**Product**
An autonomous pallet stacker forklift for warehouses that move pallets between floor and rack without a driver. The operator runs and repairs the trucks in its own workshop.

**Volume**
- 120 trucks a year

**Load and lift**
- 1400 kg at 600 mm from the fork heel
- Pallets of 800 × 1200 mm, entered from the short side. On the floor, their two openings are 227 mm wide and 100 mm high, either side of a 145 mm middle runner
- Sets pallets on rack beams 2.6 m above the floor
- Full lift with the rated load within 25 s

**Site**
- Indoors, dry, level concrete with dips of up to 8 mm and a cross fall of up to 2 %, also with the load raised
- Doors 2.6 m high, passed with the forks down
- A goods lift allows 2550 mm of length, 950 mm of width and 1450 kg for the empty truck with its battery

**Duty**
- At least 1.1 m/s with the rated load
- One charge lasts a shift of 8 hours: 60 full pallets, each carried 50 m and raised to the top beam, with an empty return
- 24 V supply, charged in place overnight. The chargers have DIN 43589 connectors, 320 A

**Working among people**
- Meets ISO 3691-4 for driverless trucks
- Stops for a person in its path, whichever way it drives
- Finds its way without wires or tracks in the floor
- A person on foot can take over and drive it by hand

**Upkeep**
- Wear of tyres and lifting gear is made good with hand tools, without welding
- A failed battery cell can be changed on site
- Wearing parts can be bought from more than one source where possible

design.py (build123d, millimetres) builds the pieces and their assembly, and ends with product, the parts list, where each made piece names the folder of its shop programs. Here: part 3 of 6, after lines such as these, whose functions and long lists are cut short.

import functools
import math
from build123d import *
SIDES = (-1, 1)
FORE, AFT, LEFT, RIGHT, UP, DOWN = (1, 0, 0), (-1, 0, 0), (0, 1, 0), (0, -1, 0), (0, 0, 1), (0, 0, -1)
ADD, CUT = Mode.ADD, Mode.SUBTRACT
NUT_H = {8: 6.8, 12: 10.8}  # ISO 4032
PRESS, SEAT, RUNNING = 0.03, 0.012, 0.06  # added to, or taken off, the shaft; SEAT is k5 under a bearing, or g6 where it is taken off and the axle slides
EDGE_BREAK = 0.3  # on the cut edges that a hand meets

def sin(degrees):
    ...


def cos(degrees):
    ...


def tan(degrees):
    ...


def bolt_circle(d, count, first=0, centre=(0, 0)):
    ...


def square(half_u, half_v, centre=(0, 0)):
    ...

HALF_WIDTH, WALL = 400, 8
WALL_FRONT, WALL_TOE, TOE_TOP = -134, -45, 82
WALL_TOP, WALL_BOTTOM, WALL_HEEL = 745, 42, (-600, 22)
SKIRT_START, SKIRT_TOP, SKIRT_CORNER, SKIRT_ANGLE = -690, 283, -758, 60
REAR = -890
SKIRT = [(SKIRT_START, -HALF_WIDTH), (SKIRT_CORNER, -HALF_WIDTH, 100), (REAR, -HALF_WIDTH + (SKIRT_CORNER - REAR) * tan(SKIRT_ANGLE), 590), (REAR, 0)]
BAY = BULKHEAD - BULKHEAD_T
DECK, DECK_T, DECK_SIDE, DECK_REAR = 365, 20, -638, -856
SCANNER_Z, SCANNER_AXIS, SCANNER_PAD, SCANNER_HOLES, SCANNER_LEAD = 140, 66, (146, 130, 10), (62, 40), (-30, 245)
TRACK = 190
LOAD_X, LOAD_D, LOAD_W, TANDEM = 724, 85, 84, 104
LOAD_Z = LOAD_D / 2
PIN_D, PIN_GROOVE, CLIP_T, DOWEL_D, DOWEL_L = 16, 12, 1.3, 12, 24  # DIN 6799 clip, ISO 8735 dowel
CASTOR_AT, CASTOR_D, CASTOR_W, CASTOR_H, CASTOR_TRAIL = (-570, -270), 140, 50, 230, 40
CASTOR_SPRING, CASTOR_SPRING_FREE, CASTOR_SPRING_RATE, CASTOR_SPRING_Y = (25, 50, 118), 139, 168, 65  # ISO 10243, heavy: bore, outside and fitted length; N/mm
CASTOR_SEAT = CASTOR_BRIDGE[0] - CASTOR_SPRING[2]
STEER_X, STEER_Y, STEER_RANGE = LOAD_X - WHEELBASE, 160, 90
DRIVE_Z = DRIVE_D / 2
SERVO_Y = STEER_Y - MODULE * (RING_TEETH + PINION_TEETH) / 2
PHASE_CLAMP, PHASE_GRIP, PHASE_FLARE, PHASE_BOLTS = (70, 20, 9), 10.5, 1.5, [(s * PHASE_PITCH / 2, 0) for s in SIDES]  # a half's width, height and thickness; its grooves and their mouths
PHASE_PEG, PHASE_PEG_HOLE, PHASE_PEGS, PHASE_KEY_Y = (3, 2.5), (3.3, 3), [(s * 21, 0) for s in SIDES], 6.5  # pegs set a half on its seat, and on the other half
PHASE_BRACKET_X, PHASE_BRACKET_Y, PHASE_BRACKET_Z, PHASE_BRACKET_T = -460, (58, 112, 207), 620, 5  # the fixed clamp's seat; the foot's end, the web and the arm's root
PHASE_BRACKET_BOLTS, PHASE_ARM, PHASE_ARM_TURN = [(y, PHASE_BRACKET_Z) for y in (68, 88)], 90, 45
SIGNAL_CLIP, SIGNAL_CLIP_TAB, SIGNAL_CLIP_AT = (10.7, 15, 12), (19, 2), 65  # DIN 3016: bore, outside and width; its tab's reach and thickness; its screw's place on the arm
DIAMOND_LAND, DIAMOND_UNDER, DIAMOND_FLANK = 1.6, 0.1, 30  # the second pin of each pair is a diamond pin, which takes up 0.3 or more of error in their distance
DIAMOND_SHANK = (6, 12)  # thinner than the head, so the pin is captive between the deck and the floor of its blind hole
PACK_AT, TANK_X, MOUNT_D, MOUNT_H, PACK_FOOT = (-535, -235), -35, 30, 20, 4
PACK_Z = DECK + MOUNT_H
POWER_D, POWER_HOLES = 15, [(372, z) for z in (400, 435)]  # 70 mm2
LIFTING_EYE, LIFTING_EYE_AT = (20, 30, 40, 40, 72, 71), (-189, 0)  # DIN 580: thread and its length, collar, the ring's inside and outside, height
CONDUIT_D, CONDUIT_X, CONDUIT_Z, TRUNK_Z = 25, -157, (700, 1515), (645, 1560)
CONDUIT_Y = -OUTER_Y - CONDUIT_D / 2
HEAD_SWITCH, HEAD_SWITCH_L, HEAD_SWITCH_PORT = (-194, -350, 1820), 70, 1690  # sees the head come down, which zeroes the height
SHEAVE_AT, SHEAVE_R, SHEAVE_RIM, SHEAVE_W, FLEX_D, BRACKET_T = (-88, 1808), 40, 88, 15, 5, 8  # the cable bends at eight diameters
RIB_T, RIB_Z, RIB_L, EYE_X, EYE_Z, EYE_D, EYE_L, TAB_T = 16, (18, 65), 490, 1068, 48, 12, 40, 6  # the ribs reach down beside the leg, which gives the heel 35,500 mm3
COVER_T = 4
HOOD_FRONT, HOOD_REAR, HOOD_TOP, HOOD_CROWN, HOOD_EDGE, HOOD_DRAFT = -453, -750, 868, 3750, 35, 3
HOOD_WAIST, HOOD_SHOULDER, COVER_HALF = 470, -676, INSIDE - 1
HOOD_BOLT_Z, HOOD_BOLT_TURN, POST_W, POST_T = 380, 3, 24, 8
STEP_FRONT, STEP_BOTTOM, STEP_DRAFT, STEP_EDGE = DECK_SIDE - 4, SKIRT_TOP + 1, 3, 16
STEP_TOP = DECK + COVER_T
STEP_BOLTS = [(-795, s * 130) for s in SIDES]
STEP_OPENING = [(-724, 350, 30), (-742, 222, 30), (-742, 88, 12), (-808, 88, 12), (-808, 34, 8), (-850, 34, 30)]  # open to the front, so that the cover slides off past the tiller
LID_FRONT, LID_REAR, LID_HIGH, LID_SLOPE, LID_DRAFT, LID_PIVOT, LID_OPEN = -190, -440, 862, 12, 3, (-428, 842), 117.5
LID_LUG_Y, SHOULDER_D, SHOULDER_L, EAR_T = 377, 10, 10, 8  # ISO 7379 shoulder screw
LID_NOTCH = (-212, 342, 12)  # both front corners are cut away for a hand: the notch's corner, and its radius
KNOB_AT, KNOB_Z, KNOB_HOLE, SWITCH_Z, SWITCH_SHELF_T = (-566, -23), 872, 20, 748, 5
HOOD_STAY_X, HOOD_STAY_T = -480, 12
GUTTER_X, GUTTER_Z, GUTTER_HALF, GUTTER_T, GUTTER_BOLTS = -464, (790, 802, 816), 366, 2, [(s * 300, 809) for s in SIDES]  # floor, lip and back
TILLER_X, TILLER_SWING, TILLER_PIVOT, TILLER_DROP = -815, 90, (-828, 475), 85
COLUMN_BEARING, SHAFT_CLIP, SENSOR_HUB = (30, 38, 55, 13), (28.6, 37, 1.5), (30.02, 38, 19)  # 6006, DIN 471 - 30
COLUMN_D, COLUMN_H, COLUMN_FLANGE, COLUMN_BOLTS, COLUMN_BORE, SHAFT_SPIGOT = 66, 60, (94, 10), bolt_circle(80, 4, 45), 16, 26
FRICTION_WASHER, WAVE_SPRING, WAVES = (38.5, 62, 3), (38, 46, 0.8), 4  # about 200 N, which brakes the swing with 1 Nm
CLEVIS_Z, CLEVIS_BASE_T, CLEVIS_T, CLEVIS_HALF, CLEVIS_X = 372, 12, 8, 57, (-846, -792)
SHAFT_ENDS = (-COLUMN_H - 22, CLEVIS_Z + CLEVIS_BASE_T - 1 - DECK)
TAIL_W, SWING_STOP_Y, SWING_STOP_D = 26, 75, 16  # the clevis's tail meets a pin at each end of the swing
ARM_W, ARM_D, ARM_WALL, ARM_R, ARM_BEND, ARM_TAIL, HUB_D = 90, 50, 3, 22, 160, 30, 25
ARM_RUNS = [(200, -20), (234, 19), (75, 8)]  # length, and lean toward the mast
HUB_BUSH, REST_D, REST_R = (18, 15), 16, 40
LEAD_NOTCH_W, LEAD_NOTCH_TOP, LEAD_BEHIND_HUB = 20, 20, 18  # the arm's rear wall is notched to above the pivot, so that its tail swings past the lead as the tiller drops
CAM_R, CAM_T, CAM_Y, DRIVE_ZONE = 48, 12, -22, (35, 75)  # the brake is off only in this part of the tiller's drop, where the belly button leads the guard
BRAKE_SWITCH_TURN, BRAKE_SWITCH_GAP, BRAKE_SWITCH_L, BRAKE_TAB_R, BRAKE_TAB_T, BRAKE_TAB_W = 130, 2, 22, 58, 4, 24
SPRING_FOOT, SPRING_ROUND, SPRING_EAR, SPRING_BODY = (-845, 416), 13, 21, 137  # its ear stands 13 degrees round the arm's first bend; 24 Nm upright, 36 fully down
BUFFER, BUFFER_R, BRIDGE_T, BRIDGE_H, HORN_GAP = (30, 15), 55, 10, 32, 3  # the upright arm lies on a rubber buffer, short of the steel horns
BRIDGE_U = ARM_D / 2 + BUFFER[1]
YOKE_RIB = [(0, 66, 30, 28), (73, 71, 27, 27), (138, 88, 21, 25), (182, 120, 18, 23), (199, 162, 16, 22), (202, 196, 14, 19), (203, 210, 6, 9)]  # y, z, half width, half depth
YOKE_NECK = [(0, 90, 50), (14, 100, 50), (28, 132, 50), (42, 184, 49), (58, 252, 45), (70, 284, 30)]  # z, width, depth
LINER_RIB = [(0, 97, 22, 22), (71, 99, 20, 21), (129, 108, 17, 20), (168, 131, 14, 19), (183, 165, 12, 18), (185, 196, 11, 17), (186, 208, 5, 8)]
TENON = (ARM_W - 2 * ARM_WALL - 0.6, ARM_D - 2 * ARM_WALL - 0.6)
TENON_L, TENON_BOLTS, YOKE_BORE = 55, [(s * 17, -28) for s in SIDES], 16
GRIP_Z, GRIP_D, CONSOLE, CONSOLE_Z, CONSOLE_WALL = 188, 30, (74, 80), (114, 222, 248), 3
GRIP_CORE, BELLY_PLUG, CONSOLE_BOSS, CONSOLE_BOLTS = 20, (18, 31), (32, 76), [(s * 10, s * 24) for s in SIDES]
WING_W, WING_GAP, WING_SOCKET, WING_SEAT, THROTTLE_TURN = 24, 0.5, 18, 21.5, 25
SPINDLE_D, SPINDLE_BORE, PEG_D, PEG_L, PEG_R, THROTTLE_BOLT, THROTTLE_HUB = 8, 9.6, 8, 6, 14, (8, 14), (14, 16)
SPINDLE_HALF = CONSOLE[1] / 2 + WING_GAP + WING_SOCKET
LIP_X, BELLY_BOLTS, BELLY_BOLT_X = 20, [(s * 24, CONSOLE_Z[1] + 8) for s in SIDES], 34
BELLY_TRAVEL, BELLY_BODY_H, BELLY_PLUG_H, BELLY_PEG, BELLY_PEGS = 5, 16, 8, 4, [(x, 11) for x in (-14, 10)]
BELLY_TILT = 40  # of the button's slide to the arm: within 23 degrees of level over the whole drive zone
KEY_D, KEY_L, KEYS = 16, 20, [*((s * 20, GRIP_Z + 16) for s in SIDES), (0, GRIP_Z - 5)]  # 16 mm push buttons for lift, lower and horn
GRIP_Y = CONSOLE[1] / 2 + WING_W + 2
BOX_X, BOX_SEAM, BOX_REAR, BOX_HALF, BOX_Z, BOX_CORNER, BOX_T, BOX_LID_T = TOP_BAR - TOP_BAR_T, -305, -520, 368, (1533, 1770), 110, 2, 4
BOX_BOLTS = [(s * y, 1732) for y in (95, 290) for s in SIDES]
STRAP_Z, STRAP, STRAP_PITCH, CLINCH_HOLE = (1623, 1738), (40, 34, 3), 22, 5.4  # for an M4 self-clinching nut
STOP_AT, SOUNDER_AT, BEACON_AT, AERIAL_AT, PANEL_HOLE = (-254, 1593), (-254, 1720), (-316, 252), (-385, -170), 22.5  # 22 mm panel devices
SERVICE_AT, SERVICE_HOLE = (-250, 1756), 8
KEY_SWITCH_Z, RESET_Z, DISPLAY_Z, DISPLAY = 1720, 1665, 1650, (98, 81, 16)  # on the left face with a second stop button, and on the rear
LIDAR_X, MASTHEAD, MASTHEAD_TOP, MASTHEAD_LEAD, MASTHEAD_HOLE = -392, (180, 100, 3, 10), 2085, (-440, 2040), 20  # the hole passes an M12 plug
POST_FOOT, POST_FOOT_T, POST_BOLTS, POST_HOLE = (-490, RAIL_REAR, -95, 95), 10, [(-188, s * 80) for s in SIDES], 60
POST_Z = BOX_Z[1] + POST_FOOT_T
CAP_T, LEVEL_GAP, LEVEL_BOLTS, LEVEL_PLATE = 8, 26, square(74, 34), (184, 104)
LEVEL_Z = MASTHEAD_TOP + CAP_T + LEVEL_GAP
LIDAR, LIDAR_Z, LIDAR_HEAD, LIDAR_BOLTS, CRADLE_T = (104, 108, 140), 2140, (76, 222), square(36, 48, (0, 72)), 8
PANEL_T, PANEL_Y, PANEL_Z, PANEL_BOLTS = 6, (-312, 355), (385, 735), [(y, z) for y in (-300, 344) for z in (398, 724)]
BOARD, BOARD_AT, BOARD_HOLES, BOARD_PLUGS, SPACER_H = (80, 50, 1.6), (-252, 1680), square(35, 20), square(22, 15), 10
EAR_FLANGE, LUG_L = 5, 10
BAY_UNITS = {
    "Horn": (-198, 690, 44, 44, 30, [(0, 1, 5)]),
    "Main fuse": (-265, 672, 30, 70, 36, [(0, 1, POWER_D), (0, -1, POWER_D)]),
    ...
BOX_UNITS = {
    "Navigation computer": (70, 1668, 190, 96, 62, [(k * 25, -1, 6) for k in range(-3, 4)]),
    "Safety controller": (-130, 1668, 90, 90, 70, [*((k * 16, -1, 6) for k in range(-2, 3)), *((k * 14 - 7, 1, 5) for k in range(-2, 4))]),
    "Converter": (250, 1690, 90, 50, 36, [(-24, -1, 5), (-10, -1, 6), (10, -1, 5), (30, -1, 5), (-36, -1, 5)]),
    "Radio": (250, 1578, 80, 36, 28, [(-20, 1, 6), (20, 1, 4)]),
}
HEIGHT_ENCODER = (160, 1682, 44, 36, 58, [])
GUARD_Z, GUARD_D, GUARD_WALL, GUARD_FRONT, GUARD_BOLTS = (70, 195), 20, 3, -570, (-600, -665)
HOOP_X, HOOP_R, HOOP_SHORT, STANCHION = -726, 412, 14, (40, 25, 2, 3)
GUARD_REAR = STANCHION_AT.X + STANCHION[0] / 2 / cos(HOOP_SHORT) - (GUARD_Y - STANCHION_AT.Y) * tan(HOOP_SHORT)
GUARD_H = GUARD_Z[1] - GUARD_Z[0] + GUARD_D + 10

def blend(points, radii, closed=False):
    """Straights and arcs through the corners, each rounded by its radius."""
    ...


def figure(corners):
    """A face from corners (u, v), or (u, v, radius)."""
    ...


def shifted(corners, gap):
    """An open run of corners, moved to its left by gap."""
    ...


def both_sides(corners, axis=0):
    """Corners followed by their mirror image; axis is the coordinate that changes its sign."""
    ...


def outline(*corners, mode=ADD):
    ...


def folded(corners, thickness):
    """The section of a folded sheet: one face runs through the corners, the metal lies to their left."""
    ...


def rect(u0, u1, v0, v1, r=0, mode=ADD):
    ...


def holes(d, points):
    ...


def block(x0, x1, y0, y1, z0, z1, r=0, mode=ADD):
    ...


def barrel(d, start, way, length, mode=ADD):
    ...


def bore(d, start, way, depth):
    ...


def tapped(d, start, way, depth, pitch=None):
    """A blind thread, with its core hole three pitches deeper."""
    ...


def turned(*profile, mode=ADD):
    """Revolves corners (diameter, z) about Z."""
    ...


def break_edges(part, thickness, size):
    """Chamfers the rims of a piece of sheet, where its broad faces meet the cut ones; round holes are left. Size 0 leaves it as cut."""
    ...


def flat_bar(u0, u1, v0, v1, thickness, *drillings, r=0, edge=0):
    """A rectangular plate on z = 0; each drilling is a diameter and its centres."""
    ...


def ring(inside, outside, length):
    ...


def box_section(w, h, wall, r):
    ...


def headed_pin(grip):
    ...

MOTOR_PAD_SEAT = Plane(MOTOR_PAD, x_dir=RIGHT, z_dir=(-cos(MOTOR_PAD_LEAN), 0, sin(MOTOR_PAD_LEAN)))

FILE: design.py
# ---- Covers, thermoformed. Each body is the outside, or with inset the tool.
@functools.cache
def hood_body(inset):
    start, axis = HOOD_FRONT + 45, HOOD_REAR + HOOD_CROWN
    top = lambda x: HOOD_TOP - (HOOD_FRONT - x) * tan(HOOD_DRAFT)
    half = lambda x: COVER_HALF - inset - (HOOD_FRONT - x) * tan(HOOD_DRAFT)
    back = shifted([(start + 60, top(start + 60)), (HOOD_SHOULDER, top(HOOD_SHOULDER), 150), (HOOD_REAR, HOOD_WAIST, 900), (HOOD_REAR, DECK - 60)], inset)
    with BuildPart() as part:
        crown = Axis((axis, 0, 0), UP)
        revolve((Plane.XZ * figure([*back, (start + 60, DECK - 60)])).rotate(crown, -8), crown, 16)
        with BuildSketch():
            outline(*both_sides([(start, half(start)), (REAR, half(REAR))], 1))
        extrude(amount=2 * HOOD_TOP, mode=Mode.INTERSECT)
        fillet([e for e in part.edges() if abs(e.center().Y) > 350 and e.center().X < start - 1 and e.center().Z > DECK - 50], HOOD_EDGE - inset)
    return part.part


def hood_seat(s):
    """A hood screw's place on the inside of the rear face, z pointing out."""
    way = Vector(-cos(HOOD_BOLT_TURN), s * sin(HOOD_BOLT_TURN), 0)
    return Plane(Vector(HOOD_REAR + HOOD_CROWN, 0, HOOD_BOLT_Z) + way * (HOOD_CROWN - COVER_T), x_dir=Vector(UP).cross(way), z_dir=way)


HOOD_TOP_SEAT = Plane((HOOD_STAY_X, KNOB_AT[1], HOOD_TOP - (HOOD_FRONT - HOOD_STAY_X) * tan(HOOD_DRAFT)), x_dir=LEFT, z_dir=(-sin(HOOD_DRAFT), 0, cos(HOOD_DRAFT))).offset(-COVER_T)
HOOD_SEATS = [*map(hood_seat, SIDES), HOOD_TOP_SEAT]
HOOD_VENTS = [(s * y, z) for s in SIDES for y in range(110, 271, 32) for z in (440, 462)]


def make_hood():
    with BuildPart() as part:
        add(hood_body(0))
        add(hood_body(COVER_T), mode=CUT)
        split(bisect_by=Plane.YZ.offset(HOOD_FRONT), keep=Keep.BOTTOM)
        split(bisect_by=Plane.XY.offset(STEP_TOP + 0.5))
        bore(KNOB_HOLE, (*KNOB_AT, HOOD_TOP), DOWN, 20)
        for seat in HOOD_SEATS:
            bore(6.6, seat.offset(-1).origin, seat.z_dir, 10)
        for y, z in HOOD_VENTS:
            bore(10, (HOOD_REAR - 1, y, z), FORE, 22)
    return part.part


@functools.cache
def step_body(inset):
    low = STEP_BOTTOM - 15
    edge = [(STEP_FRONT + 40, -HALF_WIDTH), *SKIRT[1:3]]
    plan = lambda z: figure(shifted(both_sides(edge, 1)[::-1], WALL + 2 + inset + (z - SKIRT_TOP) * tan(STEP_DRAFT))).translate((0, 0, z))
    with BuildPart() as part:
        loft([plan(low), plan(STEP_TOP - inset)], ruled=True)
        fillet([e for e in part.edges().group_by(Axis.Z)[-1] if e.center().X < STEP_FRONT + 30], STEP_EDGE - inset)
    return part.part


def make_step_cover():
    with BuildPart() as part:
        add(step_body(0))
        add(step_body(COVER_T), mode=CUT)
        split(bisect_by=Plane.YZ.offset(STEP_FRONT), keep=Keep.BOTTOM)
        split(bisect_by=Plane.XY.offset(STEP_BOTTOM))
        with BuildSketch(Plane.XY.offset(STEP_TOP)):
            outline(*both_sides([(STEP_FRONT + 20, STEP_OPENING[0][1]), *STEP_OPENING], 1))
            with Locations(*STEP_BOLTS):
                Circle(6.6 / 2)
        extrude(amount=-COVER_T - 2, mode=CUT)
    return part.part


@functools.cache
def lid_body(inset):
    start, low = LID_REAR - 30, WALL_TOP - 15
    top = lambda x: LID_HIGH - (x - LID_REAR) * tan(LID_SLOPE)
    lean = lambda z: (z - WALL_TOP) * tan(LID_DRAFT)
    corner = LID_FRONT - lean(top(LID_FRONT))
    profile = shifted([(LID_FRONT - lean(low), low), (corner, top(corner), 22), (start, top(start))], inset)
    with BuildPart() as part:
        with BuildSketch(Plane.XZ):
            outline(*profile, (profile[-1][0], low - 1), (profile[0][0], low - 1))
        extrude(amount=HALF_WIDTH, both=True)
        with BuildSketch(Plane.YZ):
            outline(*both_sides([(COVER_HALF - inset - lean(z), z) for z in (low + 1, LID_HIGH + 30)]))
        extrude(amount=REAR, mode=Mode.INTERSECT)
        fillet([e for e in part.edges() if abs(e.center().Y) > 350 and e.center().X > start + 10 and e.center().Z > low + 5], 11 - inset)
    return part.part


def make_battery_lid():
    with BuildPart() as part:
        add(lid_body(0))
        add(lid_body(COVER_T), mode=CUT)
        split(bisect_by=Plane.YZ.offset(LID_REAR))
        split(bisect_by=Plane.XY.offset(WALL_TOP + 0.1))
        for s in SIDES:
            bore(SHOULDER_D + 0.3, (LID_PIVOT[0], s * HALF_WIDTH, LID_PIVOT[1]), (0, -s, 0), 21)
            block(LID_NOTCH[0], WALL_FRONT, s * LID_NOTCH[1], s * (HALF_WIDTH + 20), WALL_TOP, LID_HIGH, LID_NOTCH[2], CUT)
    return part.part


def make_gutter():
    """Lies under the gap between lid and hood, and drains beside the controllers."""
    floor, lip, back = GUTTER_Z
    with BuildPart() as part:
        with BuildSketch(Plane.XZ):
            folded([(GUTTER_X, lip), (GUTTER_X, floor, 2 * GUTTER_T), (BAY, floor, 2 * GUTTER_T), (BAY, back)], GUTTER_T)
        extrude(amount=GUTTER_HALF, both=True)
        for y, z in GUTTER_BOLTS:
            bore(5.5, (BAY, y, z), AFT, GUTTER_T)
    return part.part


# ---- Tiller. The arm's origin is its pivot; yoke, liner and console share theirs, at the arm's upper end.
def lean(angle):
    return Vector(sin(angle), 0, cos(angle))


ARM_POINTS = [lean(ARM_RUNS[0][1]) * -ARM_TAIL, *(sum((lean(a) * l for l, a in ARM_RUNS[:k + 1]), Vector()) for k in range(len(ARM_RUNS)))]
ARM_ROOT = Plane((0, 0, 0), x_dir=lean(ARM_RUNS[0][1] + 90), z_dir=lean(ARM_RUNS[0][1]))
ARM_END = Plane(ARM_POINTS[-1], x_dir=lean(ARM_RUNS[-1][1] + 90), z_dir=lean(ARM_RUNS[-1][1]))
PIVOT = Vector(TILLER_PIVOT[0], 0, TILLER_PIVOT[1])
REST_AT = ARM_ROOT.z_dir * REST_R
BEND_CENTRE = ARM_ROOT.from_local_coords((ARM_BEND, 0, ARM_RUNS[0][0] - ARM_BEND * tan((ARM_RUNS[1][1] - ARM_RUNS[0][1]) / 2)))
EAR_LEAN, EAR_R = ARM_RUNS[0][1] + SPRING_ROUND, ARM_BEND + ARM_D / 2 + SPRING_EAR
SPRING_LOW = Vector(SPRING_FOOT[0], 0, SPRING_FOOT[1])
SPRING_HIGH = PIVOT + BEND_CENTRE + lean(EAR_LEAN - 90) * EAR_R
SPRING_L = (SPRING_HIGH - SPRING_LOW).length
BRAKE_SWITCH_WAY = lean(BRAKE_SWITCH_TURN)
BELLY_WAY = -lean(-BELLY_TILT)
BRAKE_SWITCH = PIVOT + Vector(0, CAM_Y, 0) + BRAKE_SWITCH_WAY * (CAM_R + BRAKE_SWITCH_GAP)


def make_tiller_column():
    (_, _, seat, width), (flange, t), d = COLUMN_BEARING, COLUMN_FLANGE, COLUMN_D - 0.1
    with BuildPart() as part:
        turned((seat, 0), (d - 2, 0), (d, -1), (d, -DECK_T), (flange, -DECK_T), (flange, -DECK_T - t), (d, -DECK_T - t), (d, -COLUMN_H), (seat, -COLUMN_H),
               (seat, width - COLUMN_H), (seat - 6, width - COLUMN_H), (seat - 6, -width), (seat, -width))
        for x, y in COLUMN_BOLTS:
            bore(6.6, (x, y, -DECK_T), DOWN, t)
    return part.part


def make_tiller_shaft():
    d, collar, spigot = COLUMN_BEARING[0] + SEAT, COLUMN_BEARING[1] - 1, SHAFT_SPIGOT - 0.2
    (low, top), (root, _, t), groove, shoulder = SHAFT_ENDS, SHAFT_CLIP, -COLUMN_H, CLEVIS_Z - DECK
    with BuildPart() as part:
        turned((COLUMN_BORE, low), (d - 2, low), (d, low + 1), (d, groove - t - 0.1), (root, groove - t - 0.1), (root, groove), (d, groove), (d, 0), (collar, 0), (collar, shoulder),
               (spigot, shoulder), (spigot, top), (COLUMN_BORE, top))
    return part.part


def make_tiller_sensor():
    cup, way = COLUMN_D + 12, SENSOR_HUB[1] + 0.1
    with BuildPart() as part:
        turned((way, -14), (cup, -14), (cup, 12), (COLUMN_D, 12), (COLUMN_D, 0), (48, 0), (48, -3), (way, -3))
        barrel(8, (COLUMN_D / 2, 0, -10), FORE, LUG_L)
        bore(4, (0, cup / 2, 6), RIGHT, 7)
    return part.part


def make_friction_washer():
    return ring(*FRICTION_WASHER)


def make_wave_spring():
    """Drawn free, 0.35 higher than its room under the clevis."""
    inside, outside, t = WAVE_SPRING
    rise = (CLEVIS_Z - DECK - FRICTION_WASHER[2] + 0.35 - t) / 2
    rims = [Edge.make_spline([Vector(d / 2 * cos(a), d / 2 * sin(a), rise * (1 - cos(WAVES * a))) for a in range(0, 360, 15)], periodic=True) for d in (inside, outside)]
    with BuildPart() as part:
        add(Solid.extrude(Face.make_surface_from_curves(*rims), (0, 0, t)))
    return part.part


def make_brake_cam():
    """Welded across the arm's tail; its y runs along the arm."""
    near, middle, far = (BRAKE_SWITCH_TURN + drop - ARM_RUNS[0][1] for drop in (DRIVE_ZONE[0], sum(DRIVE_ZONE) / 2, DRIVE_ZONE[1]))
    rim = [(CAM_R * sin(a), CAM_R * cos(a)) for a in (near, middle, far)]
    with BuildPart() as part:
        with BuildSketch():
            with BuildLine():
                Polyline(rim[2], (-ARM_D / 2, -ARM_TAIL), (ARM_D / 2, -ARM_TAIL), (ARM_D / 2, -ARM_TAIL - 3), ((-ARM_TAIL - 3) * tan(near), -ARM_TAIL - 3), rim[0])
                ThreePointArc(*rim)
            make_face()
        extrude(amount=CAM_T)
    return part.part


def make_brake_tab():
    seat, along = PIVOT + BRAKE_SWITCH_WAY * BRAKE_TAB_R, lean(BRAKE_SWITCH_TURN - 90)
    top, knee = seat + along * 12, seat - along * 26
    with BuildPart() as part:
        with BuildSketch(Plane.XZ.offset(-CAM_Y)):
            folded([(top.X, top.Z), (knee.X, knee.Z, 2 * BRAKE_TAB_T), (knee.X, CLEVIS_Z + CLEVIS_BASE_T)], BRAKE_TAB_T)
        extrude(amount=BRAKE_TAB_W / 2, both=True)
        bore(EYE_D, seat + Vector(0, CAM_Y, 0), BRAKE_SWITCH_WAY, BRAKE_TAB_T)
    return part.part


def make_clevis_base():
    (rear, front), half, tail = CLEVIS_X, CLEVIS_HALF - CLEVIS_T, TAIL_W / 2
    with BuildPart() as part:
        with BuildSketch():
            outline(*both_sides([(front, half), (rear, half), (rear, tail, 8), (TILLER_X - SWING_STOP_Y - 8, tail, 4)], 1))
            holes(SHAFT_SPIGOT, [(TILLER_X, 0)])
        extrude(amount=CLEVIS_BASE_T)
    return part.part


def make_clevis_cheek():
    """The arm's rest travels between two horns; the front one carries the buffer's bridge."""
    (rear, front), half, top = CLEVIS_X, REST_D / 2, BUFFER_R + BRIDGE_H / 2 + 5

    def on_arm(drop, u, v, *r):
        point = PIVOT + ARM_ROOT.from_local_coords((u, 0, v)).rotate(Axis.Y, -drop)
        return point.X, point.Z, *r

    with BuildPart() as part:
        with BuildSketch():
            outline((rear, CLEVIS_Z), (front, CLEVIS_Z), (front, TILLER_PIVOT[1], 30), on_arm(0, BRIDGE_U + BRIDGE_T + 4, BUFFER_R - BRIDGE_H / 2, 20), on_arm(0, BRIDGE_U + BRIDGE_T + 4, top, 6),
                    on_arm(0, half + HORN_GAP, top, 15), on_arm(0, half + HORN_GAP, REST_R - 14, 2), on_arm(TILLER_DROP / 2, 0, REST_R - 6, 20),
                    on_arm(TILLER_DROP, -half, REST_R - 14, 2), on_arm(TILLER_DROP, -half, REST_R + 10, 3), on_arm(TILLER_DROP, -half - 14, REST_R + 10, 6), (rear, TILLER_PIVOT[1] - 55, 15))
            holes(PIN_D, [TILLER_PIVOT])
        extrude(amount=CLEVIS_T)
    return part.part


def make_buffer_bridge():
    half = CLEVIS_HALF - CLEVIS_T
    return flat_bar(-half, half, -BRIDGE_H / 2, BRIDGE_H / 2, BRIDGE_T, (8, [(0, 0)]))


def make_tiller_buffer():
    d, h = BUFFER
    with BuildPart() as part:
        shank(8, BRIDGE_T)
        turned((0, 0), (d, 0), (d, h, 2), (0, h))
    return part.part


def make_tiller_rest():
    with BuildPart() as part:
        Cylinder(REST_D / 2, 2 * CLEVIS_HALF)
    return part.part


def make_spring_ear():
    with BuildPart() as part:
        with BuildSketch():
            outline(*both_sides([(14, -SPRING_EAR - 2), (10, 10, 8)]))
            holes(2 * (EAR_R - SPRING_EAR), [(0, -EAR_R)])
            holes(8, [(0, 0)])
        extrude(amount=EAR_T)
    return part.part


def make_spring_foot():
    (x, z), base = SPRING_FOOT, CLEVIS_Z + CLEVIS_BASE_T
    with BuildPart() as part:
        with BuildSketch():
            outline((x - 20, base), (x + 9, base), (x + 9, z + 9, 8), (x - 9, z + 9, 8))
            holes(8, [SPRING_FOOT])
        extrude(amount=EAR_T)
    return part.part


def make_tiller_pin():
    return headed_pin(2 * CLEVIS_HALF)


def make_tiller_arm():
    with BuildPart() as part:
        sweep(ARM_ROOT.offset(-ARM_TAIL) * box_section(ARM_D, ARM_W, ARM_WALL, ARM_R), blend(ARM_POINTS, [ARM_BEND] * len(ARM_POINTS)))
        for d, centre in ((HUB_D, Vector()), (REST_D, REST_AT)):
            bore(d, centre + Vector(RIGHT) * ARM_W, LEFT, 2 * ARM_W)
        for y, z in TENON_BOLTS:
            bore(6.6, ARM_END.from_local_coords((0, y, z)), -ARM_END.x_dir, ARM_D)
        with BuildSketch(Plane.YZ):
            SlotCenterPoint((0, -ARM_TAIL), (0, LEAD_NOTCH_TOP - LEAD_NOTCH_W / 2), LEAD_NOTCH_W)
        extrude(amount=-ARM_D, mode=CUT)
    return part.part


def make_tiller_hub():
    half, d, seat = CLEVIS_HALF - CLEVIS_T - 0.3, HUB_D - 0.1, HUB_BUSH[0]
    with BuildPart() as part:
        turned((seat, -half), (d - 1, -half), (d, 0.5 - half), (d, half - 0.5), (d - 1, half), (seat, half))
    return part.part


def make_gas_spring():
    """Hangs rod down, so that its oil wets the seal and brakes the last of the return."""
    with BuildPart() as part:
        barrel(18, (0, -4.5, 0), LEFT, 9)
        barrel(8, (0, 0, 6), UP, 14)
        barrel(22, (0, 0, 18), UP, SPRING_BODY - 18)
        bore(SHOULDER_D + 0.1, (0, -5, 0), LEFT, 10)
        bore(10.1, (0, 0, 21), UP, SPRING_BODY)
    return part.part


def make_gas_spring_rod():
    with BuildPart() as part:
        barrel(18, (0, -4.5, 0), LEFT, 9)
        barrel(10, (0, 0, -6), DOWN, SPRING_L - SPRING_BODY + 2)
        bore(SHOULDER_D + 0.1, (0, -5, 0), LEFT, 10)
    return part.part


@functools.cache
def horn(rib, grow=0):
    """A U of elliptic sections through the rows (y, z, half width, half depth) and their mirror image."""
    rows = [(-y, *rest) for y, *rest in rib[:0:-1]] + list(rib)
    sections = []
    for k, (y, z, a, b) in enumerate(rows):
        before, after = rows[max(k - 1, 0)], rows[min(k + 1, len(rows) - 1)]
        plane = Plane((0, y, z), x_dir=FORE, z_dir=(0, after[0] - before[0], after[1] - before[1]))
        sections.append(Wire([Edge.make_spline([plane.from_local_coords(((b + grow) * cos(t), (a + grow) * sin(t), 0)) for t in range(-80, 280, 30)], periodic=True)]))
    return Solid.make_loft(sections)


def console_boss():
    """Drafted both ways from the parting."""
    depth, width = CONSOLE_BOSS
    with BuildPart() as part:
        with BuildSketch(Plane.YZ):
            rect(-width / 2, width / 2, YOKE_RIB[0][1], CONSOLE_Z[0] + 1)
        extrude(amount=depth / 2, both=True, taper=2)
    return part.part


@functools.cache
def yoke_casting():
    w, d = TENON
    with BuildPart() as part:
        for z, width, depth in YOKE_NECK:
            with BuildSketch(Plane.XY.offset(z + 1)):
                SlotOverall(width, depth, rotation=90)
        loft()
        for z, width, depth in ((-TENON_L, w - 8, d - 8), (4 - TENON_L, w, d), (0, w, d), (1, *YOKE_NECK[0][1:])):
            with BuildSketch(Plane.XY.offset(z)):
                SlotOverall(width, depth, rotation=90)
        loft(ruled=True)
        add(horn(tuple(YOKE_RIB)))
        add(console_boss())
        for s in SIDES:  # the grips' cores
            end = GRIP_Y + 14
            barrel(GRIP_CORE, (0, s * end, GRIP_Z), (0, s, 0), YOKE_RIB[-2][0] - 4 - end)
            add(Solid.make_sphere(GRIP_CORE / 2, Plane((0, s * end, GRIP_Z), z_dir=LEFT)))
        for s in SIDES:  # draft on the tenon's end
            with BuildSketch(Plane.XZ):
                outline((0, -TENON_L), (s * d, d * tan(2) - TENON_L), (s * d, -TENON_L - 1), (0, -TENON_L - 1))
            extrude(amount=w, both=True, mode=CUT)
    return part.part


def make_tiller_yoke():
    with BuildPart() as part:
        add(yoke_casting())
        bore(YOKE_BORE, (0, 0, -TENON_L), UP, CONSOLE_Z[0] + TENON_L + 1)
        for y, z in TENON_BOLTS:
            tapped(6, (-TENON[1] / 2, y, z), FORE, 18)
        for x, y in CONSOLE_BOLTS:
            tapped(5, (x, y, CONSOLE_Z[0] + 1), DOWN, 18)
    return part.part


@functools.cache
def liner_body():
    with BuildPart() as part:
        add(horn(tuple(LINER_RIB)))
        for s in SIDES:
            barrel(GRIP_D, (0, s * GRIP_Y, GRIP_Z), (0, s, 0), LINER_RIB[-2][0] - GRIP_Y)
        fillet([e for e in part.edges().filter_by(GeomType.CIRCLE) if abs(e.center().Y) < GRIP_Y + 1], 3)
        half = CONSOLE[1] / 2 + 4
        block(-20, 20, -half, half, LINER_RIB[0][1], CONSOLE_Z[0], 4)  # a collar under the console
        block(-40, 40, -half - 0.5, half + 0.5, CONSOLE_Z[0] - 0.5, GRIP_Z, mode=CUT)
    return part.part


def make_tiller_liner():
    """The soft inner rim of the head, with both grips."""
    with BuildPart() as part:
        add(liner_body())
        add(yoke_casting(), mode=CUT)
    return part.part


def make_tiller_console():
    (depth, width), (low, shelf, top), t = CONSOLE, CONSOLE_Z, CONSOLE_WALL
    with BuildPart() as part:
        with BuildSketch(Plane.XZ):
            outline((-24, low, 6), (24, low, 6), (depth / 2, low + 35, 30), (depth / 2, top, 12), (LIP_X, top, 4), (LIP_X, shelf), (-depth / 2, shelf, 7), (-depth / 2, low + 35, 30))
        extrude(amount=width / 2, both=True)
        fillet([e for e in part.edges() if abs(e.center().Y) > width / 2 - 1 and e.center().Z < shelf - 5], 3)
        with BuildSketch(Plane.XZ):
            outline(*both_sides([(20, low + 5), (depth / 2 - t - 1, low + 37, 20), (depth / 2 - t - 1, shelf - t, 5)]))
        extrude(amount=width / 2 - t, both=True, mode=CUT)
        block(-BELLY_PLUG[0], BELLY_PLUG[0], -BELLY_PLUG[1], BELLY_PLUG[1], shelf - t, shelf, 2, CUT)
        block(-depth / 2 + 2, depth / 2 - 2, -18, 18, GRIP_Z - 26, GRIP_Z - 18)  # the throttle's seat
        bore(8, (0, 0, GRIP_Z - 18), DOWN, 8)
        for s in SIDES:
            bore(2.2, (s * THROTTLE_BOLT[0], s * THROTTLE_BOLT[1], GRIP_Z - 18), DOWN, 8)
        bore(SPINDLE_BORE, (0, -width / 2, GRIP_Z), LEFT, width)
        add(console_boss(), mode=CUT)
        bore(YOKE_BORE, (0, 0, low), UP, 6)
        for x, y in CONSOLE_BOLTS:
            bore(5.5, (x, y, low), UP, 6)
        for y, z in KEYS:
            bore(KEY_D + 0.3, (depth / 2, y, z), AFT, t + 2)
        for y, z in BELLY_BOLTS:
            bore(4.5, (LIP_X, y, z), FORE, depth / 2)
            bore(8.5, (BELLY_BOLT_X, y, z), FORE, depth / 2)
        for s in SIDES:
            barrel(PEG_D, (0, s * width / 2, GRIP_Z + PEG_R), (0, s, 0), PEG_L)  # stops the butterfly
    return part.part

def make_throttle():
    with BuildPart() as part:
        block(-15, 15, -10, 10, -18, 16, 3)
        block(-15, 15, -18, 18, -18, -15, 3)
        barrel(7, (0, 0, -18), DOWN, LUG_L)
        bore(SPINDLE_BORE + 1, (0, -11, 0), LEFT, 22)
        bore(THROTTLE_HUB[0] + 0.1, (0, -THROTTLE_HUB[1] / 2 - 0.05, 0), LEFT, THROTTLE_HUB[1] + 0.1)
        for s in SIDES:
            bore(3.2, (s * THROTTLE_BOLT[0], s * THROTTLE_BOLT[1], -18), UP, 3)
    return part.part


def make_throttle_hub():
    d, length = THROTTLE_HUB
    with BuildPart() as part:
        Cylinder(d / 2, length)
        hexagon(SPINDLE_D - 2 * PRESS, -length / 2, length / 2, CUT)
    return part.part


def make_throttle_spindle():
    with BuildPart() as part:
        hexagon(SPINDLE_D, -SPINDLE_HALF, SPINDLE_HALF)
        for s in SIDES:
            tapped(4, (0, 0, s * SPINDLE_HALF), (0, 0, -s), 9)
    return part.part


def make_butterfly():
    """Its face on z = 0 lies toward the console."""
    with BuildPart() as part:
        with BuildSketch():
            outline(*both_sides([(16, 23, 20), (50, 0, 12), (16, -23, 20)]))
        extrude(amount=WING_W)
        fillet(part.edges().filter_by(lambda e: abs(e.center().Z - WING_W / 2) > 1), 3)
        with BuildSketch():
            SlotArc(Edge.make_circle(PEG_R, start_angle=90 - THROTTLE_TURN + 1, end_angle=90 + THROTTLE_TURN - 1), PEG_D + 0.5)
        extrude(amount=PEG_L, mode=CUT)
        hexagon(SPINDLE_D + 0.2, 0, WING_SOCKET, CUT)
        bore(4.5, (0, 0, 0), UP, WING_W)
        bore(8.5, (0, 0, WING_SEAT), UP, WING_W)
    return part.part


def make_lift_key():
    with BuildPart() as part:
        turned((0, -KEY_L), (KEY_D - 3, -KEY_L), (KEY_D - 3, -12), (KEY_D, -12), (KEY_D, 0), (KEY_D + 3, 0), (KEY_D + 3, 2, 1), (KEY_D - 2, 2), (KEY_D - 2, 3.5, 1), (0, 3.5))
    return part.part


def make_belly_switch():
    """The fixed half, with the contacts and the return spring. Four pegs guide the button and keep it on."""
    x, y = BELLY_PLUG[0] - 0.4, BELLY_PLUG[1] - 0.4
    with BuildPart() as part:
        block(-LIP_X, LIP_X, -y, y, 0, BELLY_BODY_H)
        block(-x, x, -y, y, -BELLY_PLUG_H, 0, 2)
        for u, z in BELLY_PEGS:
            barrel(BELLY_PEG, (u, -y - 3, z), LEFT, 2 * y + 6)
        for u, z in BELLY_BOLTS:  # brass inserts
            bore(4, (LIP_X, u, z - CONSOLE_Z[1]), AFT, 8)
    return part.part


def make_belly_button():
    """It wraps round the console's rear edge, and gives aslant, the way a body pushes it."""
    stroke, y = BELLY_WAY * BELLY_TRAVEL, BELLY_PLUG[1] - 0.2
    back, low, top = -CONSOLE[0] / 2 - 17, BELLY_TRAVEL + 1, CONSOLE_Z[2] - CONSOLE_Z[1] - 2
    rear, front = -CONSOLE[0] / 2 - 1 - stroke.X, LIP_X - 0.5 - stroke.X
    with BuildPart() as part:
        with BuildSketch(Plane.XZ):
            outline((front, low), (front, top, 2), (back, top, 20), (back, low - 17, 6), (rear, low - 17), (rear, low))
        extrude(amount=47, both=True)
        block(-LIP_X - 0.2 - stroke.X, LIP_X, -y, y, low, BELLY_BODY_H - stroke.Z, mode=CUT)
        with BuildSketch(Plane.XZ):
            for x, z in BELLY_PEGS:
                SlotCenterPoint((x - stroke.X / 2, z - stroke.Z / 2), (x, z), BELLY_PEG + 0.05)
        extrude(amount=y + 4, both=True, mode=CUT)
    return part.part


# ---- Control box, post and lidar
BOX_PLAN = both_sides([(BOX_X, BOX_HALF, 2 * BOX_T), (BOX_REAR, BOX_HALF, BOX_CORNER)], 1)
BOX_WALL_Z = (BOX_Z[0] + BOX_LID_T, BOX_Z[1] - BOX_LID_T)
BOX_ENTRIES = [(30, CONDUIT_Y, TRUNK_Z[1]), (14, SHEAVE_AT[0] + SHEAVE_R, 1642), (14, HEIGHT_ENCODER[0], 1565)]


def make_box_front(edge=EDGE_BREAK):
    with BuildPart() as part:
        with BuildSketch(Plane.XY.offset(BOX_WALL_Z[0])):
            folded(both_sides([(BOX_SEAM, -BOX_HALF), (BOX_X, -BOX_HALF, 2 * BOX_T)], 1), BOX_T)
        extrude(amount=BOX_WALL_Z[1] - BOX_WALL_Z[0])
        break_edges(part, BOX_T, edge)
        for d, y, z in [*BOX_ENTRIES, (14, -CONDUIT_Y, TRUNK_Z[1]), (14, HEAD_SWITCH[1], HEAD_SWITCH_PORT), *((9, *c) for c in BOX_BOLTS)]:
            bore(d, (BOX_X, y, z), AFT, BOX_T)
        for x, z in (STOP_AT, SOUNDER_AT):
            bore(PANEL_HOLE, (x, -BOX_HALF, z), LEFT, BOX_T)
        bore(SERVICE_HOLE, (SERVICE_AT[0], -BOX_HALF, SERVICE_AT[1]), LEFT, BOX_T)
        for z in (STOP_AT[1], KEY_SWITCH_Z, RESET_Z):
            bore(PANEL_HOLE, (STOP_AT[0], BOX_HALF, z), RIGHT, BOX_T)
        for s in SIDES:
            for z in STRAP_Z:
                bore(CLINCH_HOLE, (BOX_SEAM + STRAP_PITCH / 2, s * BOX_HALF, z), (0, -s, 0), BOX_T)
    return part.part


def make_box_cover(edge=EDGE_BREAK):
    with BuildPart() as part:
        with BuildSketch(Plane.XY.offset(BOX_WALL_Z[0] + 0.5)):
            folded(both_sides([(BOX_SEAM - 1, BOX_HALF), (BOX_REAR, BOX_HALF, BOX_CORNER)], 1), BOX_T)
        extrude(amount=BOX_WALL_Z[1] - BOX_WALL_Z[0] - 1)
        break_edges(part, BOX_T, edge)
        bore(PANEL_HOLE, (BOX_REAR, 0, DISPLAY_Z), FORE, BOX_T)
        for s in SIDES:
            for z in STRAP_Z:
                bore(CLINCH_HOLE, (BOX_SEAM - STRAP_PITCH / 2, s * BOX_HALF, z), (0, -s, 0), BOX_T)
    return part.part


def make_box_floor(edge=EDGE_BREAK):
    with BuildPart() as part:
        with BuildSketch():
            outline(*BOX_PLAN)
            for k in range(-4, 5):  # vents
                rect(-440, -340, k * 30 - 3, k * 30 + 3, 2.5, CUT)
        extrude(amount=BOX_LID_T)
        break_edges(part, BOX_LID_T, edge)
    return part.part


def make_box_roof(edge=EDGE_BREAK):
    with BuildPart() as part:
        with BuildSketch():
            outline(*BOX_PLAN)
            holes(PANEL_HOLE, [BEACON_AT, AERIAL_AT])
            holes(POST_HOLE, [(LIDAR_X, 0)])
        extrude(amount=BOX_LID_T)
        break_edges(part, BOX_LID_T, edge)
    return part.part


def make_cover_strap():
    w, h, t = STRAP
    return flat_bar(-w / 2, w / 2, -h / 2, h / 2, t, (4.5, [(s * STRAP_PITCH / 2, 0) for s in SIDES]), r=4)


def make_post_foot(edge=EDGE_BREAK):
    """Ties the post to the mast, so that the box's sheet doesn't carry it alone."""
    return flat_bar(*POST_FOOT, POST_FOOT_T, (POST_HOLE, [(LIDAR_X, 0)]), (11, POST_BOLTS), (LIFTING_EYE[0] + 1, [LIFTING_EYE_AT]), r=10, edge=edge)


def make_lidar_post():
    with BuildPart() as part:
        extrude(box_section(*MASTHEAD), MASTHEAD_TOP - POST_Z)
        bore(MASTHEAD_HOLE, (MASTHEAD_LEAD[0] - LIDAR_X, 0, MASTHEAD_LEAD[1] - POST_Z), RIGHT, MASTHEAD[1])
    return part.part


def level_plate(hole):
    w, h = LEVEL_PLATE
    return flat_bar(-w / 2, w / 2, -h / 2, h / 2, CAP_T, (hole, LEVEL_BOLTS), r=10)


def make_post_cap():
    return level_plate(8)


def make_level_plate():
    return level_plate(9)


def make_lidar_cradle():
    half = LEVEL_PLATE[1] / 2
    with BuildPart() as part:
        with BuildSketch():
            outline(*both_sides([(half, LEVEL_Z + CAP_T - LIDAR_Z), (half, LIDAR[2], 8)]))
            holes(6.6, LIDAR_BOLTS)
        extrude(amount=CRADLE_T)
    return part.part


LIDAR_PLUG = (-20, -LIDAR[1] / 2 - 6, 12)


def make_lidar():
    l, w, h = LIDAR
    with BuildPart() as part:
        block(-l / 2, l / 2, -w / 2, w / 2, 0, h, 9)
        barrel(14, LIDAR_PLUG, LEFT, 6)  # M12 socket
        for y, z in LIDAR_BOLTS:
            bore(6, (l / 2, y, z), AFT, 11)
    return part.part


def make_lidar_head():
    (l, w, h), (d, top) = LIDAR, LIDAR_HEAD
    with BuildPart() as part:
        block(-l / 2, l / 2, -w / 2, w / 2, h, h + 17, 9)
        block(-l / 2 - 4, l / 2 + 4, -w / 2 - 4, w / 2 + 4, h + 17, h + 20, 13)  # brim
        for x, y in square(l / 2 - 10, w / 2 - 10):  # screw heads
            barrel(7, (x, y, h + 20), UP, 2)
        turned((0, h + 20), (d + 4, h + 20), (d + 4, h + 27), (d, h + 27), (d - 3, top, 9), (0, top))
    return part.part


def panel_device(sheet, *head):
    """A 22 mm panel device: its head's corners stand on z = 0, and its thread goes through the sheet."""
    with BuildPart() as part:
        turned((0, -sheet - 30), (20, -sheet - 30), (20, -sheet - 12), (22, -sheet - 12), (22, 0), *head)
    return part.part


def make_stop_button():
    return panel_device(BOX_T + 1, (30, 0), (30, 12), (22, 12), (22, 20), (40, 20, 2), (40, 32, 9), (0, 35))


def make_sounder():
    return panel_device(BOX_T, (52, 0), (52, 26, 4), (30, 26), (30, 24), (0, 24))


def make_beacon():
    return panel_device(BOX_LID_T, (80, 0), (80, 20), (76, 20), (72, 70, 10), (0, 70))


def make_aerial():
    return panel_device(BOX_LID_T, (30, 0), (30, 10), (16, 14), (13, 110, 5), (0, 110))


def make_service_cap():
    with BuildPart() as part:
        turned((0, -6), (SERVICE_HOLE - 1, -6), (SERVICE_HOLE + 2, -BOX_T - 1), (SERVICE_HOLE + 2, -BOX_T), (SERVICE_HOLE, -BOX_T), (SERVICE_HOLE, 0), (15, 0), (15, 10, 3), (0, 10))
    return part.part


def make_key_switch():
    with BuildPart() as part:
        add(panel_device(BOX_T, (30, 0), (30, 8), (24, 12), (24, 18, 2), (0, 18)))
        block(-10, 10, -1.5, 1.5, 18, 38, 1)
    return part.part


def make_reset_button():
    return panel_device(BOX_T, (30, 0), (30, 11, 1), (24, 11), (24, 9), (0, 9))


def make_display():
    w, h, t = DISPLAY
    with BuildPart() as part:
        add(panel_device(BOX_T, (0, 0)))
        block(-w / 2, w / 2, -h / 2, h / 2, 0, t, 6)
        block(12 - w / 2, w / 2 - 12, 12 - h / 2, h / 2 - 12, t - 1, t, 2, CUT)
    return part.part


def make_panel_nut():
    return ring(22, 30, 6)


def make_interface_board():
    w, h, t = BOARD
    return flat_bar(-w / 2, w / 2, -h / 2, h / 2, t, (3.2, BOARD_HOLES))


def make_board_spacer():
    with BuildPart() as part:
        with BuildSketch():
            RegularPolygon(2.75, 6, major_radius=False)
        extrude(amount=SPACER_H)
        barrel(3, (0, 0, 0), DOWN, 5)
        bore(3, (0, 0, SPACER_H), DOWN, 7)
    return part.part


# ---- Bought electrical units and the panels that carry them
def unit_holes(unit):
    y, z, w = unit[:3]
    return [(y + s * (w / 2 + 7), z) for s in SIDES]


def electrical_unit(unit):
    """A case on a flange with two screw holes, and its terminals. It lies on z = 0, and its x is the truck's -y."""
    _, _, w, h, depth, terminals = unit
    with BuildPart() as part:
        block(-w / 2, w / 2, -h / 2, h / 2, 0, depth, 5)
        fillet(part.edges().group_by(Axis.Z)[-1], 3)
        block(-w / 2 - 13, w / 2 + 13, -12, 12, 0, EAR_FLANGE, 3)
        for s in SIDES:
            bore(5.5, (s * (w / 2 + 7), 0, 0), UP, EAR_FLANGE)
        if w > 100:  # cooling fins
            for x in range(-int(w / 2) + 12, int(w / 2) - 12, 12):
                block(x, x + 6, -h / 2, h / 2, depth - 8, depth, mode=CUT)
        for offset, edge, d in terminals:
            barrel(d + 2, (-offset, edge * (h / 2 - 3), depth / 2), (0, edge, 0), LUG_L + 3)
    return part.part


def make_height_encoder():
    depth = HEIGHT_ENCODER[4]
    with BuildPart() as part:
        add(electrical_unit(HEIGHT_ENCODER))
        for z in (12, depth - 7):  # the lead, and the measuring wire
            barrel(8, (0, 0, z), RIGHT, HEIGHT_ENCODER[3] / 2 + LUG_L)
    return part.part


SHELF_BOLTS = [(KNOB_AT[1] + s * 18, 712) for s in SIDES]
SWITCH_BOLTS = [(KNOB_AT[0] + s * 36, KNOB_AT[1]) for s in SIDES]


def make_controller_panel():
    return flat_bar(*PANEL_Y, *PANEL_Z, PANEL_T, (6.6, PANEL_BOLTS), (5, SHELF_BOLTS + PHASE_BRACKET_BOLTS + [h for u in BAY_UNITS.values() for h in unit_holes(u)]), r=5)


def make_box_panel():
    return flat_bar(-315, 315, 1545, 1755, PANEL_T, (9, BOX_BOLTS), (5, [h for u in BOX_UNITS.values() for h in unit_holes(u)]),
                    (3, [(BOARD_AT[0] + u, BOARD_AT[1] + v) for u, v in BOARD_HOLES]), *((d, [(y, z)]) for d, y, z in BOX_ENTRIES[1:]), r=5)


def make_isolator_shelf():
    face, t = BAY - PANEL_T, SWITCH_SHELF_T
    with BuildPart() as part:
        with BuildSketch(Plane.XZ.offset(-KNOB_AT[1])):
            folded([(face, 695), (face, SWITCH_Z, 2 * t), (KNOB_AT[0] - 48, SWITCH_Z)], t)
        extrude(amount=32, both=True)
        for y, z in SHELF_BOLTS:
            bore(5.5, (face, y, z), AFT, t)
        for x, y in SWITCH_BOLTS:
            bore(5, (x, y, SWITCH_Z), DOWN, t)
    return part.part


def make_phase_bracket():
    """Holds the fixed clamp straight ahead of the steering axis, with room behind it for the safety module's leads. Its arm keeps the signal loops under the phase loops."""
    (foot, web, root), face, front, t = PHASE_BRACKET_Y, BAY - PANEL_T, PHASE_BRACKET_X + PHASE_BRACKET_T, PHASE_BRACKET_T
    c, s = cos(PHASE_ARM_TURN), sin(PHASE_ARM_TURN)
    with BuildPart() as part:
        with BuildSketch(Plane.XY.offset(PHASE_BRACKET_Z)):
            folded([(face, foot), (face, web, 2 * t), (front, web, t), (front, root, 2 * t), (front - PHASE_ARM * s, root + PHASE_ARM * c)], t)
        extrude(amount=PHASE_CLAMP[1] / 2, both=True)
        for y, z in PHASE_BRACKET_BOLTS:
            bore(5.5, (face, y, z), AFT, t)
        for y, _ in PHASE_BOLTS:
            bore(5, (front, STEER_Y + y, PHASE_BRACKET_Z), AFT, t)
        for y, _ in PHASE_PEGS:
            bore(PHASE_PEG_HOLE[0], (front, STEER_Y + y, PHASE_BRACKET_Z), AFT, t)
        bore(5, (front - SIGNAL_CLIP_AT * s, root + SIGNAL_CLIP_AT * c, PHASE_BRACKET_Z), (-c, -s, 0), t)
    return part.part


def make_signal_clip():
    """Its rubber lining grips the brake's lead and the encoder's two. z = 0 is its seat, round its screw."""
    (grip, outside, w), (reach, t) = SIGNAL_CLIP, SIGNAL_CLIP_TAB
    with BuildPart() as part:
        with BuildSketch(Plane.XZ):
            outline((w / 2, 0), (w / 2, t), (-reach, t), (-reach, 0))
            with Locations((-reach, outside / 2)):
                Circle(outside / 2)
            holes(grip, [(-reach, outside / 2)])
        extrude(amount=w / 2, both=True)
        bore(5.5, (0, 0, 0), UP, t)
    return part.part


def make_hood_stay():
    seat, half = HOOD_TOP_SEAT.offset(-0.02), POST_W / 2
    x, top = seat.origin.X, seat.origin.Z
    with BuildPart() as part:
        with BuildSketch():
            outline((x - half, SWITCH_Z), (x + half, SWITCH_Z), *((x + s * half, top + s * half * tan(HOOD_DRAFT)) for s in (1, -1)))
        extrude(amount=HOOD_STAY_T)
        tapped(6, (x, top, HOOD_STAY_T / 2), (sin(HOOD_DRAFT), -cos(HOOD_DRAFT), 0), 14)
    return part.part


def make_isolator():
    top = KNOB_Z - SWITCH_Z
    with BuildPart() as part:
        add(flat_bar(-44, 44, -14, 14, EAR_FLANGE, (5.5, [(x - KNOB_AT[0], 0) for x, _ in SWITCH_BOLTS]), r=4))
        block(-28, 28, -28, 28, 0, 76, 6)
        turned((0, 76), (12, 76), (12, top), (8, top), (8, top + 10), (0, top + 10))
        for s in SIDES:
            barrel(POWER_D + 2, (0, s * 28, 35), (0, s, 0), LUG_L)
    return part.part


def make_isolator_knob():
    with BuildPart() as part:
        turned((8, 0), (18, 0), (20, 10), (42, 12, 2), (42, 24, 7), (0, 26), (0, 12), (8, 12))
    return part.part


# ---- Floor scanner and its guard
def make_floor_scanner():
    with BuildPart() as part:
        add(flat_bar(-70, 70, -50, 50, EAR_FLANGE, (5.5, square(*SCANNER_HOLES)), r=6))
        block(-51, 51, -76, 76, 0, 30, 6)
        block(-51, 51, 12, 76, 30, SCANNER_AXIS, 6)
        barrel(102, (0, 12, SCANNER_AXIS), LEFT, 64)
        barrel(14, (-SCANNER_LEAD[0], 76, 45), LEFT, LUG_L)
    return part.part


def make_scanner_window():
    with BuildPart() as part:
        turned((0, 0), (70, 0), (70, 6), (54, 50), (0, 50))
    return part.part


def make_guard_bar():
    length, half = GUARD_FRONT - GUARD_REAR, GUARD_D / 2
    with BuildPart() as part:
        block(-length - half, 0, -half, half, -half, half)
        split(bisect_by=Plane((-length, 0, 0), z_dir=(cos(HOOP_SHORT), sin(HOOP_SHORT), 0)))
        for x in GUARD_BOLTS:
            bore(9, (x - GUARD_FRONT, -half, 0), LEFT, GUARD_D)
    return part.part


def make_guard_stanchion():
    with BuildPart() as part:
        extrude(box_section(*STANCHION), GUARD_H / 2, both=True)
    return part.part


def make_guard_hoop():
    with BuildPart() as part:
        with BuildSketch(Plane((-HOOP_R * sin(HOOP_SHORT), HOOP_R * cos(HOOP_SHORT), 0), z_dir=(-cos(HOOP_SHORT), -sin(HOOP_SHORT), 0))):
            Circle(GUARD_D / 2)
            Circle(GUARD_D / 2 - GUARD_WALL, mode=CUT)
        revolve(axis=Axis.Z, revolution_arc=180 - 2 * HOOP_SHORT)
    return part.part


# ---- Standard parts
HEXAGON = {4: 7, 5: 8, 6: 10, 8: 13, 10: 16, 12: 18, 16: 24}


def shank(d, length):
    turned((0, 0), (d, 0), (d, 0.1 * d - length), (0.8 * d, -length), (0, -length))


def hexagon(across, z0, z1, mode=ADD):
    add(Solid.extrude(figure(bolt_circle(across / cos(30), 6)).translate((0, 0, z0)), (0, 0, z1 - z0)), mode=mode)


@functools.cache
def cap_screw(d, length):  # ISO 4762
    head, key = {3: (5.5, 2.5), 4: (7, 3), 5: (8.5, 4), 6: (10, 5), 8: (13, 6), 10: (16, 8), 12: (18, 10)}[d]
    with BuildPart() as part:
        shank(d, length)
        turned((0, 0), (head, 0), (head, 0.9 * d), (head - 0.18 * d, d), (0, d))
        hexagon(key, 0.45 * d, d, CUT)
    return part.part


@functools.cache
def button_screw(d, length):  # ISO 7380
    head, height, key = {4: (7.6, 2.2, 2.5), 5: (9.5, 2.75, 3), 6: (10.5, 3.3, 4), 8: (14, 4.4, 5)}[d]
    with BuildPart() as part:
        shank(d, length)
        turned((0, 0), (head, 0), (head, 0.15 * height), (0.9 * head, 0.4 * height), (0.5 * head, height), (0, height))
        hexagon(key, 0.4 * height, height, CUT)
    return part.part


@functools.cache
def hex_bolt(d, length):  # ISO 4017
    with BuildPart() as part:
        shank(d, length)
        hexagon(HEXAGON[d], 0, {6: 4, 8: 5.3, 10: 6.4, 12: 7.5, 16: 10}[d])
    return part.part


def tapping_screw(d, length):
    with BuildPart() as part:
        shank(d, length)
        turned((0, 0), (5.6, 0), (5.6, 2.4, 1), (0, 2.4))
    return part.part


WASHER = {5: (5.3, 10, 1), 6: (6.4, 12, 1.6), 12: (13, 24, 2.5)}  # ISO 7089


@functools.cache
def nut(d):  # ISO 4032
    with BuildPart() as part:
        hexagon(HEXAGON[d], 0, NUT_H[d])
        bore(d, (0, 0, 0), UP, NUT_H[d])
    return part.part


def make_clinch_nut():
    with BuildPart() as part:
        turned((4, -0.9), (CLINCH_HOLE, -0.9), (CLINCH_HOLE, 0), (7.9, 0), (7.9, 2), (4, 2))
    return part.part


def dowel(d, length):  # ISO 2338 and ISO 8734
    with BuildPart() as part:
        turned((0, 0), (0.85 * d, 0), (d, 0.1 * d), (d, length - 0.1 * d), (0.85 * d, length), (0, length))
    return part.part


def diamond_pin(d, height):
    """A head on z = 0 that is relieved along x and bears on two lands; its underside is the shoulder that the shank is pressed home to."""
    over, half, (shank, depth) = d - DIAMOND_UNDER, DIAMOND_LAND / 2, DIAMOND_SHANK
    with BuildPart() as part:
        turned((0, 0), (over, 0), (over, height - 1.5), (over - 2, height), (0, height))
        with BuildSketch():
            outline(*both_sides([(half, over / 2), (half + over / 2 * tan(DIAMOND_FLANK), 0), (half, -over / 2)]))
        extrude(amount=height, mode=Mode.INTERSECT)
        turned((0, -depth), (shank - 1, -depth), (shank, 1 - depth), (shank, 0), (0, 0))
    return part.part


def make_pull_dowel():  # ISO 8735
    with BuildPart() as part:
        add(dowel(DOWEL_D, DOWEL_L))
        bore(5, (0, 0, DOWEL_L), DOWN, 12)
    return part.part


def threaded_rod(d, length):
    with BuildPart() as part:
        shank(d, length)
    return part.part


def shoulder_screw(length):  # ISO 7379, M8; the origin is at the shoulder's foot
    with BuildPart() as part:
        turned((0, -8), (7, -8), (8, -7.5), (8, 0), (SHOULDER_D, 0), (SHOULDER_D, length), (16, length), (16, length + 6), (15, length + 7), (0, length + 7))
        hexagon(5, length + 3, length + 7, CUT)
    return part.part


def make_e_clip():  # DIN 6799
    with BuildPart() as part:
        add(ring(PIN_GROOVE, 23, CLIP_T))
        block(0, 12, -5.2, 5.2, 0, CLIP_T, mode=CUT)
    return part.part


def circlip(inside, outside, t):  # DIN 471
    with BuildPart() as part:
        add(ring(inside, outside, t))
        block(0, outside, -2, 2, 0, t, mode=CUT)
    return part.part


def split_pin(size, length, shaft):  # ISO 1234
    """Along x through a shaft that stands on z, with its legs spread."""
    wire, out = 0.9 * size, shaft / 2 + size / 4
    with BuildPart() as part:
        barrel(wire, (-out - wire / 4, 0, 0), FORE, 2 * out + wire / 2)
        add(ring(wire, 2 * wire, 0.8 * wire).translate((-out - 0.8 * wire, 0, -0.4 * wire)))
        for s in SIDES:
            barrel(0.6 * wire, (out - wire / 8, s * wire / 16, 0), (cos(60), s * sin(60), 0), length - 2 * out)
    return part.part


def make_lifting_eye():  # DIN 580, M20
    thread, length, collar, inside, outside, h = LIFTING_EYE
    with BuildPart() as part:
        shank(thread, length)
        turned((0, 0), (collar, 0), (collar, 6), (collar - 16, 14), (0, 14))
        add(Solid.make_torus((outside + inside) / 4, (outside - inside) / 4, Plane((0, 0, h - outside / 2), x_dir=UP, z_dir=FORE)))
    return part.part


def grommet(hole, way, grip):
    """For a hole in a wall from z = 0 to grip; way is its bore."""
    lip = hole + (5 if hole > 20 else 2)
    with BuildPart() as part:
        turned((way, -2), (lip, -2, 1), (lip, 0), (hole, 0), (hole, grip), (lip, grip), (lip, grip + 2, 1), (way, grip + 2))
    return part.part


def end_bush(hole, way):
    """Covers the edge of a tube's end, which lies on z = 0."""
    with BuildPart() as part:
        turned((way, -8), (hole, -8), (hole, 0), (hole + 3, 0), (hole + 3, 2), (way, 2, 1))
    return part.part


def o_ring(inside, cord):
    with BuildPart() as part:
        Torus((inside + cord) / 2, cord / 2)
    return part.part


def bearing_inner(size):
    return ring(size[0], size[1], size[3])


def bearing_outer(size):
    return ring(size[1] + 0.06, size[2], size[3])


# ---- Places
def at(point, way=UP, x_dir=None):
    return Plane(Vector(point), x_dir=x_dir, z_dir=way).location


def across(x):
    """For a plate drawn in y and z, from x forward."""
    return Plane.YZ.offset(x).location


def beside(s, inner, thickness):
    """For a plate drawn in x and z, on side s, from y = inner outward."""
    return Plane.XZ.offset(-inner - thickness if s > 0 else inner).location


def level(s, z, thickness):
    """For a plate drawn in x and y for the left side; it is turned over for the right."""
    return Pos(0, 0, z) if s > 0 else Pos(0, 0, z + thickness) * Rot(180, 0, 0)


def facing_aft(x, y, z):
    return at((x, y, z), AFT, RIGHT)


def outward(s, x, y, z):
    return at((x, s * y, z), (0, s, 0), FORE)


STEER, SERVO, PACK, COLUMN = Pos(STEER_X, STEER_Y, 0), Pos(STEER_X, SERVO_Y, DECK), Pos(*PACK_AT, PACK_Z), Pos(TILLER_X, 0, DECK)
SENSOR_AXIS = COLUMN * at((0, 0, -COLUMN_H - 3), DOWN, FORE)
AXLE = at((STEER_X, STEER_Y, DRIVE_Z), LEFT, FORE)
PHASE_CLAMPS = [seat * Pos(0, 0, PHASE_CLAMP[2]) for seat in (facing_aft(PHASE_BRACKET_X, STEER_Y, PHASE_BRACKET_Z), STEER * MOTOR_PAD_SEAT.location)]  # fixed and moving, where their halves meet
PHASE_SEATS = [place * Pos(*centre, PHASE_CLAMP[2]) for place in PHASE_CLAMPS for centre in PHASE_BOLTS]
SIGNAL_SEAT = facing_aft(PHASE_BRACKET_X + PHASE_BRACKET_T, PHASE_BRACKET_Y[2], PHASE_BRACKET_Z) * Rot(0, PHASE_ARM_TURN, 0) * Pos(-SIGNAL_CLIP_AT, 0, PHASE_BRACKET_T)
CASTOR = Pos(*CASTOR_AT, CASTOR_H)
CASTOR_SPRINGS = [CASTOR * Pos(0, s * CASTOR_SPRING_Y, CASTOR_SEAT) for s in SIDES]
LOAD_WHEELS = [(LOAD_X + e * TANDEM / 2, s * TRACK, LOAD_Z) for s in SIDES for e in SIDES]
